We need a flanged ball nut for the 20 x 20 rolled screw used on small machine-tool and handling axes. Customers complain that backlash grows, and today they have to replace the nut. I want a fitter to take out the play with a hand key, without stripping the nut. Plan on 3,000 a year at a factory cost of about €55. We're a turning and milling shop. We can't grind a helix or turn one in hardened steel, and I won't buy machines for that.

The screw is fixed: ISO 3408, right-hand, 20 mm lead, four starts, 19 mm outside, 16.7 mm root, gothic grooves of 1.82 mm radius for 3.5 mm balls, rounded crests, and an end journal turned to 15 mm. The slide has a 38 H7 through bore and five M6 threads on a 50 mm circle, at 60 degree steps with the sixth place empty. Customers' grease fittings are M6 x 1 and must be reachable from the side. Keep the nut within 65 mm long, 70 mm across and 0.75 kg.

Normal thrust is up to 2 kN, and it should run 500 km at that. A jam can put 10 kN on it in either direction, which mustn't dent the tracks. Rapids are 60 m/min. The shop is 5 to 70 °C. There are covers over the screw, but fine dust gets past them, so keep dust out and grease in. We ship the nut ready filled but without a screw, and the fitter must be able to get it onto the screw without losing a ball.

The designer's answer:

The screw and the slide fix a good deal: the balls, the lead, the spigot and the bolts. What is left is how to carry the thrust in 65 mm, how to bring the balls back, how to take out play, and how to make a hard helical track without a helix grinder.

**Thrust and length**

The ball circle is 16.7 + 3.5 = 20.2 mm across, so the lead angle is atan(20 / (π × 20.2)) = 17.5 degrees. I use one of the screw's four starts, with 1.74 turns of track from exit to exit. That takes 34.7 mm of length, and the deflectors, retaining rings and wipers bring the nut to 57 mm. Another turn would make it 77 mm, which is too long. One turn fewer would more than double the load on each ball. A second circuit in another start would share the load better, but it needs two more deflectors and another return bore, and the cost aim rules that out.

I size for 12.1 kN, a fifth above the jam load. Of the 625 degrees of track, 42 are eased so that balls pass edges free of load. The other 583 degrees are 108 mm of track, or about 30 balls at 3.53 mm pitch. Each carries on average 12,100 / (30 × sin 45° × cos 17.5°) = 600 N. The groove is a gothic arch of 1.82 mm radius, 0.52 of the ball, touching at 45 degrees. It follows the ball closely enough to spread that load, and its flanks reach to 70 degrees from the apex so the contact patch does not run off the edge. The apex is relieved to 12 mm radius, which keeps balls off the floor and holds grease.

**Taking out the play**

Two nuts pushed apart by a spacer are the classic answer. The second circuit adds 35 mm of body, about 0.22 kg, giving 92 mm and about 0.8 kg. Both limits are broken. Oversize balls fit the length, but the fitter would have to strip the nut to change them.

So I slit the body along its whole length and draw the slit together with an M5 x 16 socket screw inside the flange. The body is its own return spring. Play is 0.01 mm on each flank, so the ball circle must close by 2 × 0.01 × √2 = 0.028 mm. Turning the screw 60 degrees past seating advances it 60/360 × 0.8 = 0.13 mm. I estimate that this takes 4.3 kN and closes the circle by 0.034 mm, to be tested. The class 12.9 screw has a proof load of 14.2 mm² × 970 MPa = 13.8 kN. The flange is 20 mm thick, which leaves 5 mm of steel on each side of the 10 mm counterbore, and at 63 mm diameter it keeps the screw's head inside the rim.

Balls have to cross the slit. It is 2.5 mm wide outside, where a rubber strip closes it, but only 0.4 mm at the track. The groove is deepened by up to 0.07 mm over 8 degrees to each side, so balls cross unloaded. I put the slit 11 degrees from the slide's empty sixth bolt place, where the adjusting screw has room.

**Bringing the balls back**

An insert that lifts balls over one crest suits single-start screws. Here it would have to carry them back 20 mm across three other grooves. A return tube outside the body has no room in the 38 mm housing bore. I therefore drill a 4 mm return bore in the wall, 15 mm from the axis, with a deflector at each end. This leaves 1 mm of steel between bore and groove.

The balls leave the track on a tangent, rise through the deflector's 3.8 mm channel and bend on a 3.5 mm radius into the bore. A tongue reaches into the screw's groove and lifts them out. Over the last 13 degrees before each exit the groove deepens by up to 0.25 mm, so the ball is free before it meets an edge. The lower deflector is the same piece turned over, so one mould serves both. The loop is 174.4 mm long. Forty-nine balls take up at least 171.5 mm, leaving less than one ball of room.

The deflector is injection-moulded acetal, which slides well on steel. Its channel is open toward the pocket's outer wall, so the mould needs no side core.

**A hard track without grinding**

Carburising and quenching gives a deep case, but it distorts the track, which then has to be ground. I choose nitriding steel 31CrMoV9. It is turned, milled, drilled and stress-relieved, and then the track is finish-turned to size while still soft. The groove runs out through both ends so the threading tool enters and leaves freely. The last web of the slit is wire-cut only after that, so the ring is closed and stiff during threading. Nitriding needs no quench. Afterwards the spigot and flange face are ground with the slit drawn in, so the spigot is 37.96 mm when the preload is set. A relief groove at its root lets the wheel run out. The track is then polished.

**Dust, grease and delivery**

Each end has a 28 mm recess with two grooves, one for a DIN 472 circlip that shuts the deflector in and one for a moulded TPU wiper. The wiper's opening follows the four-start screw and presses 0.15 mm on crests and roots. The slit strip is nitrile rubber, die-cut from 3 mm sheet. The M6 x 1 grease port is in the flange rim, midway between two bolts. Its 1.6 mm passage opens beside the track, where no ball rolls over it.

For delivery, a polypropylene sleeve of 16.6 mm holds the balls out. Its 15.2 mm bore slides over the screw's journal, and the nut is wound across onto the thread.

Bought parts are the balls, circlips, adjusting screw and port plug, both screws with locking patches.

Assembly starts with the strip in the slit. The lower deflector follows with greased balls in its channel, then its circlip and wiper. Next come the balls in the return bore, the upper deflector with its balls, and its circlip. The remaining balls are laid in the track in grease and the sleeve is pushed in. The upper wiper, adjusting screw and plug finish it.

**Check against the brief**

- Length 57 of 65 mm, diameter 63 of 70 mm, mass about 0.6 of 0.75 kg: met.
- Screw (20 mm lead, 20.2 mm ball circle), 38 H7 bore (37.96 mm spigot), M6 pattern (five 6.6 mm holes at 60 degrees on 50 mm), side grease port (M6 x 1): met.
- Play removed with a hand key: the adjustment is there, and its range is to be tested. The flange bolts clamp the slit and must be slackened first. The screw has no stop, so the fitter must measure drag and stay under 130 degrees past seating. No drag figure exists yet; it must be set before release.
- 10 kN without dents: to be tested. I estimate the worst contact below the 4,200 MPa limit. That limit is for bearing steel, so the case depth and core strength must be worked out too.
- 500 km at 2 kN: to be tested. That is 25 million turns and needs a dynamic rating of 2 × ∛25 = 5.8 kN, plus a share for preload that I still have to calculate. I estimate 7 to 8 kN, but the nitrided case is thinner than a carburised one and the track is polished, not ground.
- 60 m/min: to be tested, at 3,000 rpm.
- 5 to 70 °C: to be tested. The chosen materials stand it, but wiper drag and preload may shift across that range.
- Dust out and grease in: to be tested.
- Loading without losing balls: to be tested. The sleeve holds them until the screw takes over, but only the wipers' light grip keeps it in place. It needs a transport retainer, which isn't in the model yet. With neither sleeve nor screw, only grease holds the balls.
- €55 at 3,000 a year: not costed; parts and operations have yet to be priced. The single circuit, the shared deflector and the unground track serve it.

One circuit of under two turns is also out of balance. I expect a side force of about a fifth of the thrust, which the slide's guides must carry: 0.4 kN at 2 kN, and 2 kN in a 10 kN jam. Whether they can is an open question to the buyer.

design.py (build123d, millimetres) builds the pieces and their assembly, and ends with product, the parts list, where each made piece names the folder of its shop programs.

FILE: design.py
"""Flanged ball screw nut 20 x 20 with adjustable preload: one ball circuit, two end deflectors."""

from math import acos, asin, atan, atan2, ceil, cos, degrees, hypot, pi, radians, sin, tan

from build123d import *


# The machine's screw: ISO 3408, 20 x 20, right-hand, with four starts
LEAD = 20
SCREW_D, ROOT_D, BALL_D = 19, 16.7, 3.5
STARTS = 4  # the balls run in one of them; the wipers fit no screw with fewer
STROKE = 500
TRACK_R = (ROOT_D + BALL_D) / 2
LEAD_ANGLE = degrees(atan(LEAD / (2 * pi * TRACK_R)))

# Body: origin at mid-flange, slit along +x
LENGTH = 57
FLANGE_D, FLANGE_T = 63, 20
SPIGOT_D = 37.96  # ISO 286 38 f9, for a housing bore 38 H7; ground with the slit drawn in, so that it holds once the preload is set
TAIL_D = 38
END_Z, FLANGE_Z = LENGTH / 2, FLANGE_T / 2
END_CHAMFER, FACE_CHAMFER, BACK_CHAMFER = 0.8, 0.5, 1
TAIL_ROOT_R = 0.8
RELIEF_R, RELIEF_IN, RELIEF_DOWN = 1.5, 0.3, 0.1  # run-out for the grinding wheel, in spigot and flange face
RELIEF_AT = (SPIGOT_D / 2 - RELIEF_IN + RELIEF_R, FLANGE_Z - RELIEF_DOWN + RELIEF_R)
BOLT_D, BOLT_SINK, BOLT_CIRCLE = 6.6, 7.2, 50  # ISO 273 clearance holes for M6
BOLT_FIRST, BOLT_STEP = 71, 60
BOLT_COUNT = 5
DIMPLE_D, DIMPLE_R, DIMPLE_ANGLE = 1.2, 16.5, 102
SLIT_W, SLIT_ANGLE = 2.5, -35
SLIT_FLOOR, KERF = 13, 0.4  # the slit narrows where the balls roll across it

BORE_D = 21
ARCH_R, CONTACT_ANGLE, ARCH_FROM, ARCH_TO = 1.82, 45, 16, 70  # reaches far enough along both flanks to bear the static load
BALL_PLAY = 0.01  # on each flank; the balls' size group is chosen to give it
APEX_R, APEX_W = 12, 0.8  # keeps the balls off the groove's floor, and carries grease
ARCH_OFFSET = ARCH_R - BALL_D / 2 - BALL_PLAY
ARCH_IN, ARCH_ASIDE = ARCH_OFFSET * cos(radians(CONTACT_ANGLE)), ARCH_OFFSET * sin(radians(CONTACT_ANGLE))
# The groove is eased where a ball meets an edge, so that it passes free of load: (degrees from that place, extra depth)
KERF_EASE = [(2, 0.07), (8, 0)]  # to both sides of the kerf
END_EASE = [(3, 0.25), (7, 0.06), (13, 0)]  # before each exit

# Ball return: leaves the raceway on a tangent at the slit, and bends into a bore in the wall
RETURN_R = 15
CHANNEL_D, BEND_R, BALL_PITCH = 3.8, 3.5, 3.53
RETURN_D, FUNNEL_D, FUNNEL_L = 4, 4.2, 1.5  # the bore is wider than the channel, whose outlet is wider again
RETURN_ANGLE = degrees(acos(TRACK_R / RETURN_R))
RETURN_Y = RETURN_R * sin(radians(RETURN_ANGLE))
EXIT_Z = LEAD * (1 - RETURN_ANGLE / 360)

# Deflector and its pocket, whose outer wall closes the channel
POCKET_W, POCKET_END = 5, 14
POCKET_START = -1.5  # the upper pocket reaches across the kerf, so that no fin stands between them
POCKET_X = TRACK_R + CHANNEL_D / 2 - POCKET_W / 2
POCKET_Z, POCKET_R = 14, 0.5
DEFLECTOR_TIGHT, SCREW_GAP = 0.04, 0.25  # a side between the pocket's walls, and clear of the screw
NOSE_GAP = 0.25  # lets the slit close without pinching the deflector
THROAT_W, TONGUE_W, TONGUE_ASIDE, TONGUE_RAMP = 3.2, 1.2, 0.2, 45
TONGUE_TIP, TONGUE_ROOT = 4.4, 5.2  # from the exit, along the channel's floor

# End recess, with a groove for the circlip and one for the wiper
RECESS_D, RECESS_CHAMFER = 28, 0.6
RECESS_Z, GROOVE_D, GROOVE_W, GROOVE_LAND = 22.8, 29.4, 1.3, 0.9
GROOVES_Z = (RECESS_Z, RECESS_Z + GROOVE_W + GROOVE_LAND)

# Circlip: DIN 472 28 x 1.2; it holds the deflector down
CLIP_T, CLIP_B, CLIP_LUG, CLIP_HOLE, CLIP_GAP = 1.2, 2.9, 4.8, 2, 5.4

# Wiper
RIM_D, RIM_H, EAR_H, EAR_START = 25, 0.5, 4, 6
WIPER_Z, WIPER_T, BEAD_D = RECESS_Z + CLIP_T, 2.5, 29.2
BEAD_H = GROOVES_Z[1] + GROOVE_W - WIPER_Z
LIP_D, KNEE_D, LIP_T, LOBE_R = 23, 20, 0.6, 40  # the lip hangs on a web at 45 degrees, which lets it give
WIPE = 0.15  # so far it gives on the screw's crests and roots
SQUEEZE, RIB_W = 0.3, 1  # the rib presses on the circlip, the ear on the pocket's wall

# Slit seal
STRIP_T, STRIP_INSET = 3, 0.5
STRIP_W = 4.2  # squeezed, it stays inside the spigot's diameter

# Adjusting screw: ISO 4762 M5 x 16, class 12.9; it draws the slit together against the body's spring, which preloads the balls
ADJUST_D, ADJUST_PITCH, ADJUST_L = 5, 0.8, 16
HEAD_D, HEAD_H, HEAD_KEY = 8.5, 5, 4
ADJUST_X, SEAT_Y, COUNTERBORE_D, CLEAR_D = 23, 7, 10, 5.5
MOUTH_Y = 13  # from here the counterbore is open to the rim, which leaves no feather edge
ADJUST_TAPPED, ADJUST_DRILLED = 18, 20.5  # depths from the seat

# Lubrication port: M6 x 1 for a grease nipple or line, shut by an ISO 4026 set screw
PORT_D, PORT_PITCH, PORT_SINK = 6, 1, 8
PORT_TAPPED, PORT_DRILLED = 9, 12
PORT_ANGLE = BOLT_FIRST + BOLT_STEP / 2
PASSAGE_D, PASSAGE_L, PASSAGE_DROP = 1.6, 22, 1  # below the port's middle, it opens beside the raceway, where no ball rolls
PLUG_L, PLUG_KEY, PLUG_SUNK = 6, 3, 1.5

# Mounting sleeve: the nut is shipped on it, and it keeps the balls in until the screw takes its place.
SLEEVE_D, SLEEVE_L, SLEEVE_TAPER, SLEEVE_TAPER_L = 16.6, 55.5, 0.3, 1
SLEEVE_BORE = 15.2  # goes over a screw end 15 (BK 15, BF 15), up to the thread

FLIP = Rot(0, 0, 2 * RETURN_ANGLE) * Rot(180, 0, 0)  # from the upper end to the lower
EXIT = Plane(Pos(TRACK_R, 0, EXIT_Z) * Rot(LEAD_ANGLE - 90, 0, 0))  # square to the raceway's upper end
SEAT = Plane(Pos(ADJUST_X, SEAT_Y) * Rot(-90, 0, 0))
PORT = Plane(Rot(0, 0, PORT_ANGLE) * Pos(FLANGE_D / 2, 0) * Rot(0, 90, 0))
PASSAGE = Plane(Pos(0, 0, -PASSAGE_DROP) * PORT.location)
OUTWARD = (Align.MIN, Align.CENTER, Align.CENTER)


def return_path():
    """The balls' centre line from the raceway's upper end to the middle of the return bore."""
    corner_z = EXIT_Z + RETURN_Y * tan(radians(LEAD_ANGLE))
    with BuildLine() as path:
        FilletPolyline(EXIT.origin, (TRACK_R, RETURN_Y, corner_z), (TRACK_R, RETURN_Y, 0), radius=BEND_R)
    return path.wire()


def pocket_outline(tight=0, start=POCKET_START):
    with BuildSketch() as outline:
        with Locations((POCKET_X, (start + POCKET_END) / 2)):
            SlotOverall(POCKET_END - start + 2 * tight, POCKET_W + 2 * tight, rotation=90)
    return outline.sketch


def pocket_block(top, tight=0, start=POCKET_START):
    with BuildPart() as block:
        with BuildSketch(Plane.XY.offset(POCKET_Z)):
            add(pocket_outline(tight, start))
        extrude(amount=top - POCKET_Z)
        fillet(block.edges().group_by(Axis.Z)[0], POCKET_R + 2 * tight)
    return block.part


def flank(angle):
    """A point of the arch, at that angle from its apex: its radius, and how far along the axis it lies from the middle."""
    out, aside = ARCH_R * cos(radians(angle)) - ARCH_IN, ARCH_R * sin(radians(angle)) - ARCH_ASIDE
    x, y = TRACK_R + out, aside * sin(radians(LEAD_ANGLE))
    return hypot(x, y), aside * cos(radians(LEAD_ANGLE)) + atan2(y, x) * LEAD / (2 * pi)


def raceway_stations():
    """From the spigot end to the tail: degrees from the raceway's middle, and the groove's extra depth there."""
    end = [(360 * (RECESS_Z + BALL_D) / LEAD, END_EASE[0][1]), *[(360 - RETURN_ANGLE - before, ease) for before, ease in END_EASE]]
    kerf = [(side * away - RETURN_ANGLE, ease) for away, ease in KERF_EASE for side in (1, -1)]
    return sorted([*end, *kerf, *[(-angle, ease) for angle, ease in end]], reverse=True)


def raceway_stretches():
    """The groove from each station to the next."""
    arch = [flank(angle) for angle in (ARCH_FROM, CONTACT_ANGLE, ARCH_TO)]
    mouth = (TRACK_R, arch[2][1] + (arch[2][0] - TRACK_R) / tan(radians(ARCH_TO)))
    with BuildSketch(Plane.XZ) as section:
        with BuildLine():
            for side in (1, -1):
                foot, contact, top, edge = [(r, side * z) for r, z in (*arch, mouth)]
                Line((APEX_R, side * APEX_W / 2), foot)
                ThreePointArc(foot, contact, top)
                Line(top, edge)
            Line((APEX_R, APEX_W / 2), (APEX_R, -APEX_W / 2))
            Line(mouth, edge)
        make_face()
    stations, stretches = raceway_stations(), []
    for (start, ease), (end, next_ease) in zip(stations, stations[1:]):
        steps = max(ceil((start - end) / 10), 3)
        places = [(start + (end - start) * n / steps, ease + (next_ease - ease) * n / steps) for n in range(steps + 1)]
        with BuildPart() as stretch:
            loft([Rot(0, 0, RETURN_ANGLE + angle) * Pos(out, 0, LEAD * angle / 360) * section.sketch.face() for angle, out in places])
        stretches.append(stretch.part)
    return stretches


def channel_section(d):
    with BuildSketch() as section:
        Circle(d / 2)
        Rectangle(CHANNEL_D, d, align=OUTWARD[:2])
    return section.sketch


def ball_channel():
    """The deflector's hollows, all open toward the pocket's outer wall."""
    floor = Plane(EXIT * Pos(-CHANNEL_D / 2, -TONGUE_ASIDE) * Rot(0, 90, 90))  # y runs along the channel, z outward
    ramp = floor.z_dir + floor.y_dir * tan(radians(TONGUE_RAMP))
    with BuildPart() as channel:
        with BuildSketch(EXIT) as section:
            add(channel_section(CHANNEL_D))
        sweep(path=return_path())
        extrude(section.sketch, amount=-CHANNEL_D)
        for z, d in ((POCKET_Z, FUNNEL_D), (POCKET_Z + FUNNEL_L, CHANNEL_D)):
            with BuildSketch(Plane((TRACK_R, RETURN_Y, z))):
                add(channel_section(d))
        loft()
        # The throat leaves the tongue a ramp at its tip, and a land along both sides
        with BuildSketch(floor):
            side = [(THROAT_W / 2, -LEAD), (THROAT_W / 2, TONGUE_ROOT), (TONGUE_W / 2, TONGUE_TIP)]
            Polygon(*side, *[(-x, y) for x, y in reversed(side)], align=None)
        extrude(amount=CHANNEL_D / 2 * ramp.length, dir=ramp, both=True)
    return channel.part


def make_body():
    bore, spigot, flange, tail, recess = BORE_D / 2, SPIGOT_D / 2, FLANGE_D / 2, TAIL_D / 2, RECESS_D / 2
    raceway, pocket = raceway_stretches(), pocket_block(END_Z)
    with BuildPart() as body:
        with BuildSketch(Plane.XZ) as section:
            Polygon((bore, -END_Z), (tail, -END_Z), (tail, -FLANGE_Z), (flange, -FLANGE_Z),
                    (flange, FLANGE_Z), (spigot, FLANGE_Z), (spigot, END_Z), (bore, END_Z), align=None)
            with Locations((0, END_Z), (0, -END_Z)):
                Rectangle(RECESS_D, 2 * (END_Z - RECESS_Z), mode=Mode.SUBTRACT)
            with Locations(*[(0, side * (z + GROOVE_W / 2)) for z in GROOVES_Z for side in (1, -1)]):
                Rectangle(GROOVE_D, GROOVE_W, mode=Mode.SUBTRACT)

            def corners(*points):
                return [section.vertices().sort_by_distance(point)[0] for point in points]

            chamfer(corners((spigot, END_Z), (tail, -END_Z)), END_CHAMFER)
            chamfer(corners((recess, END_Z), (recess, -END_Z)), RECESS_CHAMFER)
            chamfer(corners((flange, FLANGE_Z)), FACE_CHAMFER)
            chamfer(corners((flange, -FLANGE_Z)), BACK_CHAMFER)
            fillet(corners((tail, -FLANGE_Z)), TAIL_ROOT_R)
            fillet(corners((spigot, FLANGE_Z)), RELIEF_R)
            with Locations(RELIEF_AT):
                Circle(RELIEF_R, mode=Mode.SUBTRACT)
        revolve(axis=Axis.Z)

        # Raceway, deflector pockets and return bore
        for stretch in raceway:
            add(stretch, mode=Mode.SUBTRACT)
        with Locations(Pos(), FLIP):
            add(pocket, mode=Mode.SUBTRACT)
        with Locations((TRACK_R, RETURN_Y)):
            Cylinder(RETURN_D / 2, LENGTH, mode=Mode.SUBTRACT)

        # Bolt holes and dimple
        with PolarLocations(BOLT_CIRCLE / 2, BOLT_COUNT, BOLT_FIRST, BOLT_COUNT * BOLT_STEP):
            with Locations(Plane.XY.offset(FLANGE_Z), -Plane.XY.offset(-FLANGE_Z)):
                CounterSinkHole(BOLT_D / 2, BOLT_SINK / 2, FLANGE_Z, counter_sink_angle=90)
        with Locations(Rot(0, 0, DIMPLE_ANGLE) * Pos(DIMPLE_R, 0, END_Z)):
            Cone(0, DIMPLE_D / 2, DIMPLE_D / 2, align=(Align.CENTER, Align.CENTER, Align.MAX), mode=Mode.SUBTRACT)

        # Slit, and the adjusting screw's hole across it
        Box(flange, KERF, LENGTH, align=OUTWARD, mode=Mode.SUBTRACT)
        with Locations((SLIT_FLOOR, 0)):
            Box(flange, SLIT_W, LENGTH, align=OUTWARD, mode=Mode.SUBTRACT)
        with BuildSketch(SEAT):
            Circle(COUNTERBORE_D / 2)
        extrude(amount=flange, mode=Mode.SUBTRACT)
        with BuildSketch(SEAT.offset(MOUTH_Y - SEAT_Y)):
            Rectangle(flange, COUNTERBORE_D, align=OUTWARD[:2])
        extrude(amount=flange, mode=Mode.SUBTRACT)
        with Locations(SEAT):
            Hole(CLEAR_D / 2, SEAT_Y)
            Hole(ADJUST_D / 2, ADJUST_TAPPED)
            Hole((ADJUST_D - ADJUST_PITCH) / 2, ADJUST_DRILLED)

        # Lubrication port
        with Locations(PORT):
            CounterSinkHole(PORT_D / 2, PORT_SINK / 2, PORT_TAPPED, counter_sink_angle=90)
            Hole((PORT_D - PORT_PITCH) / 2, PORT_DRILLED)
        with Locations(PASSAGE):
            Hole(PASSAGE_D / 2, PASSAGE_L)
    return body.part


def make_deflector():
    # Its tongue reaches into the screw's groove and lifts the balls into the channel
    block, channel = pocket_block(RECESS_Z, DEFLECTOR_TIGHT, POCKET_START + NOSE_GAP), ball_channel()
    with BuildPart() as tongue:
        with BuildSketch(EXIT):
            Circle(BALL_D / 2 - SCREW_GAP)
        sweep(path=Edge.make_helix(LEAD, LEAD / 4, TRACK_R, (0, 0, EXIT_Z)), is_frenet=True)
    with BuildPart() as screw_room:
        Cylinder(SCREW_D / 2 + SCREW_GAP, LENGTH)
        add(tongue, mode=Mode.SUBTRACT)
    with BuildPart() as deflector:
        add(block)
        add(screw_room, mode=Mode.SUBTRACT)
        add(channel, mode=Mode.SUBTRACT)
    return deflector.part


def make_circlip():
    outer = GROOVE_D / 2
    reach, across = outer - CLIP_LUG + CLIP_HOLE, CLIP_GAP / 2 + CLIP_HOLE  # a plier hole from the ring's middle, and the gap's
    turn = asin(across / reach)
    with BuildPart() as ring:
        with BuildSketch() as flat:
            Circle(outer + CLIP_B)
            with Locations((0, -0.2 * CLIP_B)):
                Circle(outer - 0.8 * CLIP_B, mode=Mode.SUBTRACT)
            with Locations(Rot(0, 0, degrees(turn)) * Pos(-CLIP_GAP / 4, -outer)):
                Rectangle(2 * CLIP_HOLE + CLIP_GAP / 2, 2 * CLIP_LUG)
            mirror(about=Plane.YZ)
            Circle(outer, mode=Mode.INTERSECT)
            Rectangle(CLIP_GAP, 2 * outer, align=(Align.CENTER, Align.MAX), mode=Mode.SUBTRACT)
            fillet(flat.vertices(), 0.2 * CLIP_B)
            with Locations(*[(side * across, -reach * cos(turn)) for side in (-1, 1)]):
                Circle(CLIP_HOLE / 2, mode=Mode.SUBTRACT)
        extrude(amount=CLIP_T)
    return ring.part


def wiper_opening():
    """The screw's cross-section, twisted at its lead and in phase with the raceway."""
    with BuildSketch() as outline:
        Circle(SCREW_D / 2 - WIPE)
        for start in range(STARTS):
            with Locations(Rot(0, 0, 360 * ((WIPER_Z - EXIT_Z) / LEAD + start / STARTS)) * Pos(ROOT_D / 2 - WIPE - LOBE_R, 0)):
                Circle(LOBE_R, mode=Mode.INTERSECT)
    return Solid.extrude_linear_with_rotation(outline.face(), (0, 0, 0), (0, 0, WIPER_T), 360 * WIPER_T / LEAD)


def make_wiper():
    seat, bead, rim, lip, knee = RECESS_D / 2, BEAD_D / 2, RIM_D / 2, LIP_D / 2, KNEE_D / 2
    under, web, bend = WIPER_T - LIP_T, lip - knee, LIP_T * tan(radians(45 / 2))
    with BuildPart() as wiper:
        with BuildSketch(Plane.XZ):
            Polygon((0, under), (knee, under), (knee + under, 0),
                    (seat - RIB_W, 0), (seat - RIB_W + SQUEEZE, -SQUEEZE), (seat - SQUEEZE, -SQUEEZE), (seat, 0),
                    (seat, BEAD_H - GROOVE_W), (bead, BEAD_H - GROOVE_W / 2), (bead, BEAD_H), (seat, BEAD_H),
                    (seat, WIPER_T + RIM_H), (rim, WIPER_T + RIM_H), (rim, WIPER_T),
                    (lip, WIPER_T), (lip, WIPER_T - web + bend), (knee + bend, WIPER_T), (0, WIPER_T), align=None)
        revolve(axis=Axis.Z)
        # The ear keys the wiper in the pocket, and shuts it
        with BuildSketch():
            add(pocket_outline(SQUEEZE))
            Circle(rim, mode=Mode.SUBTRACT)
            Rectangle(BEAD_D, 2 * EAR_START, mode=Mode.SUBTRACT)
        extrude(amount=EAR_H)
        add(wiper_opening(), mode=Mode.SUBTRACT)
    return wiper.part


def make_slit_seal():
    # Drawn at its free thickness, which the slit squeezes by a sixth
    outer = SLIT_FLOOR + STRIP_W
    with BuildPart() as strip:
        with BuildSketch():
            with Locations((outer, 0)):
                Rectangle(STRIP_W, 2 * RECESS_Z, align=(Align.MAX, Align.CENTER))
                Rectangle(outer - BEAD_D / 2, LENGTH - 2 * STRIP_INSET, align=(Align.MAX, Align.CENTER))
        extrude(amount=STRIP_T)
    return strip.part


def make_mounting_sleeve():
    with BuildPart() as sleeve:
        with BuildSketch():
            Circle(SLEEVE_D / 2)
            Circle(SLEEVE_BORE / 2, mode=Mode.SUBTRACT)
        extrude(amount=SLEEVE_L)
        end = sleeve.faces().sort_by(Axis.Z)[-1]
        chamfer(end.outer_wire().edges(), SLEEVE_TAPER, SLEEVE_TAPER_L, reference=end)
    return sleeve.part


def make_ball():
    with BuildPart() as ball:
        Sphere(BALL_D / 2)
    return ball.part


def make_adjusting_screw():
    with BuildPart() as screw:
        with BuildSketch():
            Circle(HEAD_D / 2)
        extrude(amount=HEAD_H)
        with BuildSketch():
            Circle(ADJUST_D / 2)
        extrude(amount=-ADJUST_L)
        with BuildSketch(Plane.XY.offset(HEAD_H)):
            RegularPolygon(HEAD_KEY / 2, 6, major_radius=False)
        extrude(amount=-HEAD_H / 2, mode=Mode.SUBTRACT)
    return screw.part


def make_port_plug():
    with BuildPart() as plug:
        with BuildSketch():
            Circle(PORT_D / 2)
        extrude(amount=-PLUG_L)
        with BuildSketch():
            RegularPolygon(PLUG_KEY / 2, 6, major_radius=False)
        extrude(amount=-PLUG_L / 3, mode=Mode.SUBTRACT)
    return plug.part


def ball_centres():
    """The upper half of the ball train, from the middle of the raceway to the middle of the return bore."""
    shares = [i / 6000 for i in range(6000)]
    raceway = Edge.make_helix(LEAD, EXIT_Z, TRACK_R).rotate(Axis.Z, RETURN_ANGLE)
    centres = [raceway @ 0]
    for point in raceway.positions(shares) + return_path().positions(shares):
        if (point - centres[-1]).length >= BALL_PITCH:
            centres.append(point)
    return centres


def way(frame, *vector):
    """A direction of that frame, in the product's coordinates."""
    return tuple((frame * Pos(vector)).position - frame.position)


if __name__ == "__main__":
    nut = Pos(0, 0, END_Z) * Rot(0, 0, SLIT_ANGLE)
    ends = [nut, nut * FLIP]
    half = ball_centres()
    train = [(ends[1], centre) for centre in half[:0:-1]] + [(ends[0], centre) for centre in half]
    deflector, circlip, wiper, ball = make_deflector(), make_circlip(), make_wiper(), make_ball()
    assembly = Compound(children=[
        nut * make_body(),  # Body-1
        *[end * deflector for end in ends],  # Deflector
        *[end * Pos(0, 0, RECESS_Z) * Rot(0, 0, RETURN_ANGLE - 90) * circlip for end in ends],  # Circlip
        *[end * Pos(0, 0, WIPER_Z) * wiper for end in ends],  # Wiper
        *[end * Pos(centre) * ball for end, centre in train],  # Ball
        nut * Pos(0, STRIP_T / 2) * Rot(90, 0, 0) * make_slit_seal(),  # Slit seal-1
        nut * SEAT.location * make_adjusting_screw(),  # Adjusting screw-1
        nut * PORT.offset(-PLUG_SUNK).location * make_port_plug(),  # Port plug-1
        Pos(0, 0, SLEEVE_L) * Rot(180, 0, 0) * make_mounting_sleeve(),  # Mounting sleeve-1
    ])

    # The balls go in greased: into the deflectors' channels, down the return bore, and into the raceway from the bore
    balls = [(f"Ball-{n}", end, centre) for n, (end, centre) in enumerate(train, 1)]
    returning = [(name, end, c) for name, end, c in balls if c.X > POCKET_X and c.Y > BALL_D / 2]
    in_raceway = [b for b in balls if b not in returning]
    in_bore = sorted(((end * Pos(c)).position.Z, name) for name, end, c in returning if c.Z < POCKET_Z)

    def fit_deflector(n):
        end = ends[n - 1]
        laid_in = [{"put": [name], "from": way(end, 1, 0, 0), "travel": POCKET_W} for name, at, c in returning if at is end and c.Z > POCKET_Z]
        return [{"group": f"return {n}", "steps": [{"put": [f"Deflector-{n}"]}, *laid_in]},
                {"put": [f"@return {n}"], "from": way(end, 0, 0, 1), "travel": END_Z},
                {"put": [f"Circlip-{n}"], "from": way(end, 0, 0, 1), "travel": 10}]

    product = {
        "name": "Flanged ball screw nut 20 x 20 with adjustable preload",
        "yearly": 3000,
        "part_of": "ball screw feed axis",
        "pieces": {
            "Body": {"folder": "body", "material": "nitriding steel 31CrMoV9", "finish": "dark grey steel"},
            "Deflector": {"folder": "deflector", "material": "acetal (POM)", "finish": "black plastic"},
            "Wiper": {"folder": "wiper", "material": "TPU", "finish": "black rubber"},
            "Slit seal": {"folder": "slit_seal", "material": "rubber NBR", "finish": "black rubber"},
            "Mounting sleeve": {"folder": "sleeve", "material": "PP", "finish": "black plastic"},
            "Ball": {"bought": "BALL 3.5"},
            "Circlip": {"bought": "bore circlip DIN 472 28 x 1.2, groove 29.4 x 1.3", "material": "spring steel",
                        "finish": "blackened spring steel", "grams": 1.8, "flexible": True},
            "Adjusting screw": {"bought": "ISO4762 M5x16 12.9 with locking patch"},
            "Port plug": {"bought": "ISO4026 M6x6 with locking patch"},
        },
        "bodies": {"sleeve": ["Mounting sleeve-1"],
                   "nut": ["Body-1", "Deflector-1", "Deflector-2", "Circlip-1", "Circlip-2", "Wiper-1", "Wiper-2",
                           "Slit seal-1", "Port plug-1", *[b[0] for b in balls]],
                   "adjuster": ["Adjusting screw-1"]},
        # Each deflector sits tight between its pocket's walls, shut in by its circlip
        "joins": [*[[f"{piece}-{n}", "Body-1", "snap"] for piece in ("Circlip", "Wiper") for n in (1, 2)], ["Slit seal-1", "Body-1", "press"]],
        "joints": [
            {"name": "travel", "type": "screw", "on": "sleeve", "moves": "nut", "at": [0, 0, 0], "axis": [0, 0, 1],
             "pitch": LEAD, "range": [0, 360 * STROKE / LEAD], "hosted": True},
            # 0 is the head on its seat, which is no hard stop: 60 degrees more (4.3 kN) bend the body, close the ball circle
            # by 0.034 and preload the balls, and 130 degrees is the limit; the body is drawn rigid
            {"name": "preload", "type": "screw", "on": "nut", "moves": "adjuster", "at": tuple((nut * SEAT.location).position),
             "axis": way(nut, 0, 1, 0), "pitch": ADJUST_PITCH, "range": [0, 360 * ADJUST_L / ADJUST_PITCH],
             "comes_out": True, "holds_by": ["Adjusting screw-1", "Body-1"]}],
        "stops": [{"joint": "preload", "at": 0, "between": ["Adjusting screw-1", "Body-1"]}],
        "order": [{"put": ["Body-1"]},
                  {"put": ["Slit seal-1"], "from": way(nut, 1, 0, 0), "travel": FLANGE_D / 2},
                  *fit_deflector(2),
                  {"put": ["Wiper-2"], "from": [0, 0, -1], "travel": 10},
                  *[{"put": [name], "from": [0, 0, 1], "travel": LENGTH} for _, name in in_bore],
                  *fit_deflector(1),
                  *[{"put": [name], "path": [way(end, -c.X, -c.Y, 0), [0, 0, LENGTH]]} for name, end, c in in_raceway],
                  {"put": ["Mounting sleeve-1"], "from": [0, 0, 1], "travel": LENGTH},
                  {"put": ["Wiper-1"], "from": [0, 0, 1], "travel": 10},
                  {"put": ["Adjusting screw-1"], "from": way(nut, 0, 1, 0), "travel": 40},
                  {"put": ["Port plug-1"], "from": way(nut * PORT.location, 0, 0, 1), "travel": 10}],
        "spec": {"size": [FLANGE_D, FLANGE_D, LENGTH], "grams": 630,
                 "mates": [["Body-1", "ball nut 20", [0, 0, END_Z + FLANGE_Z], [0, 0, -1]], ["Body-1", "spigot 38 f9"], ["Body-1", "PCD 50"],
                           ["Body-1", "M6"], ["Body-1", "ball screw 20 x 20, right-hand, four starts"]],
                 "loads": [{"on": "Body-1", "newtons": 12100, "way": [0, 0, 1]}]},
        "show": [{"move": {"preload": 180}, "seconds": 0.5}, {"move": {"preload": 0}, "seconds": 0.5},
                 {"move": {"travel": 180 * STROKE / LEAD}, "seconds": 2.5}, {"move": {"travel": 0}, "seconds": 2.5}],
    }
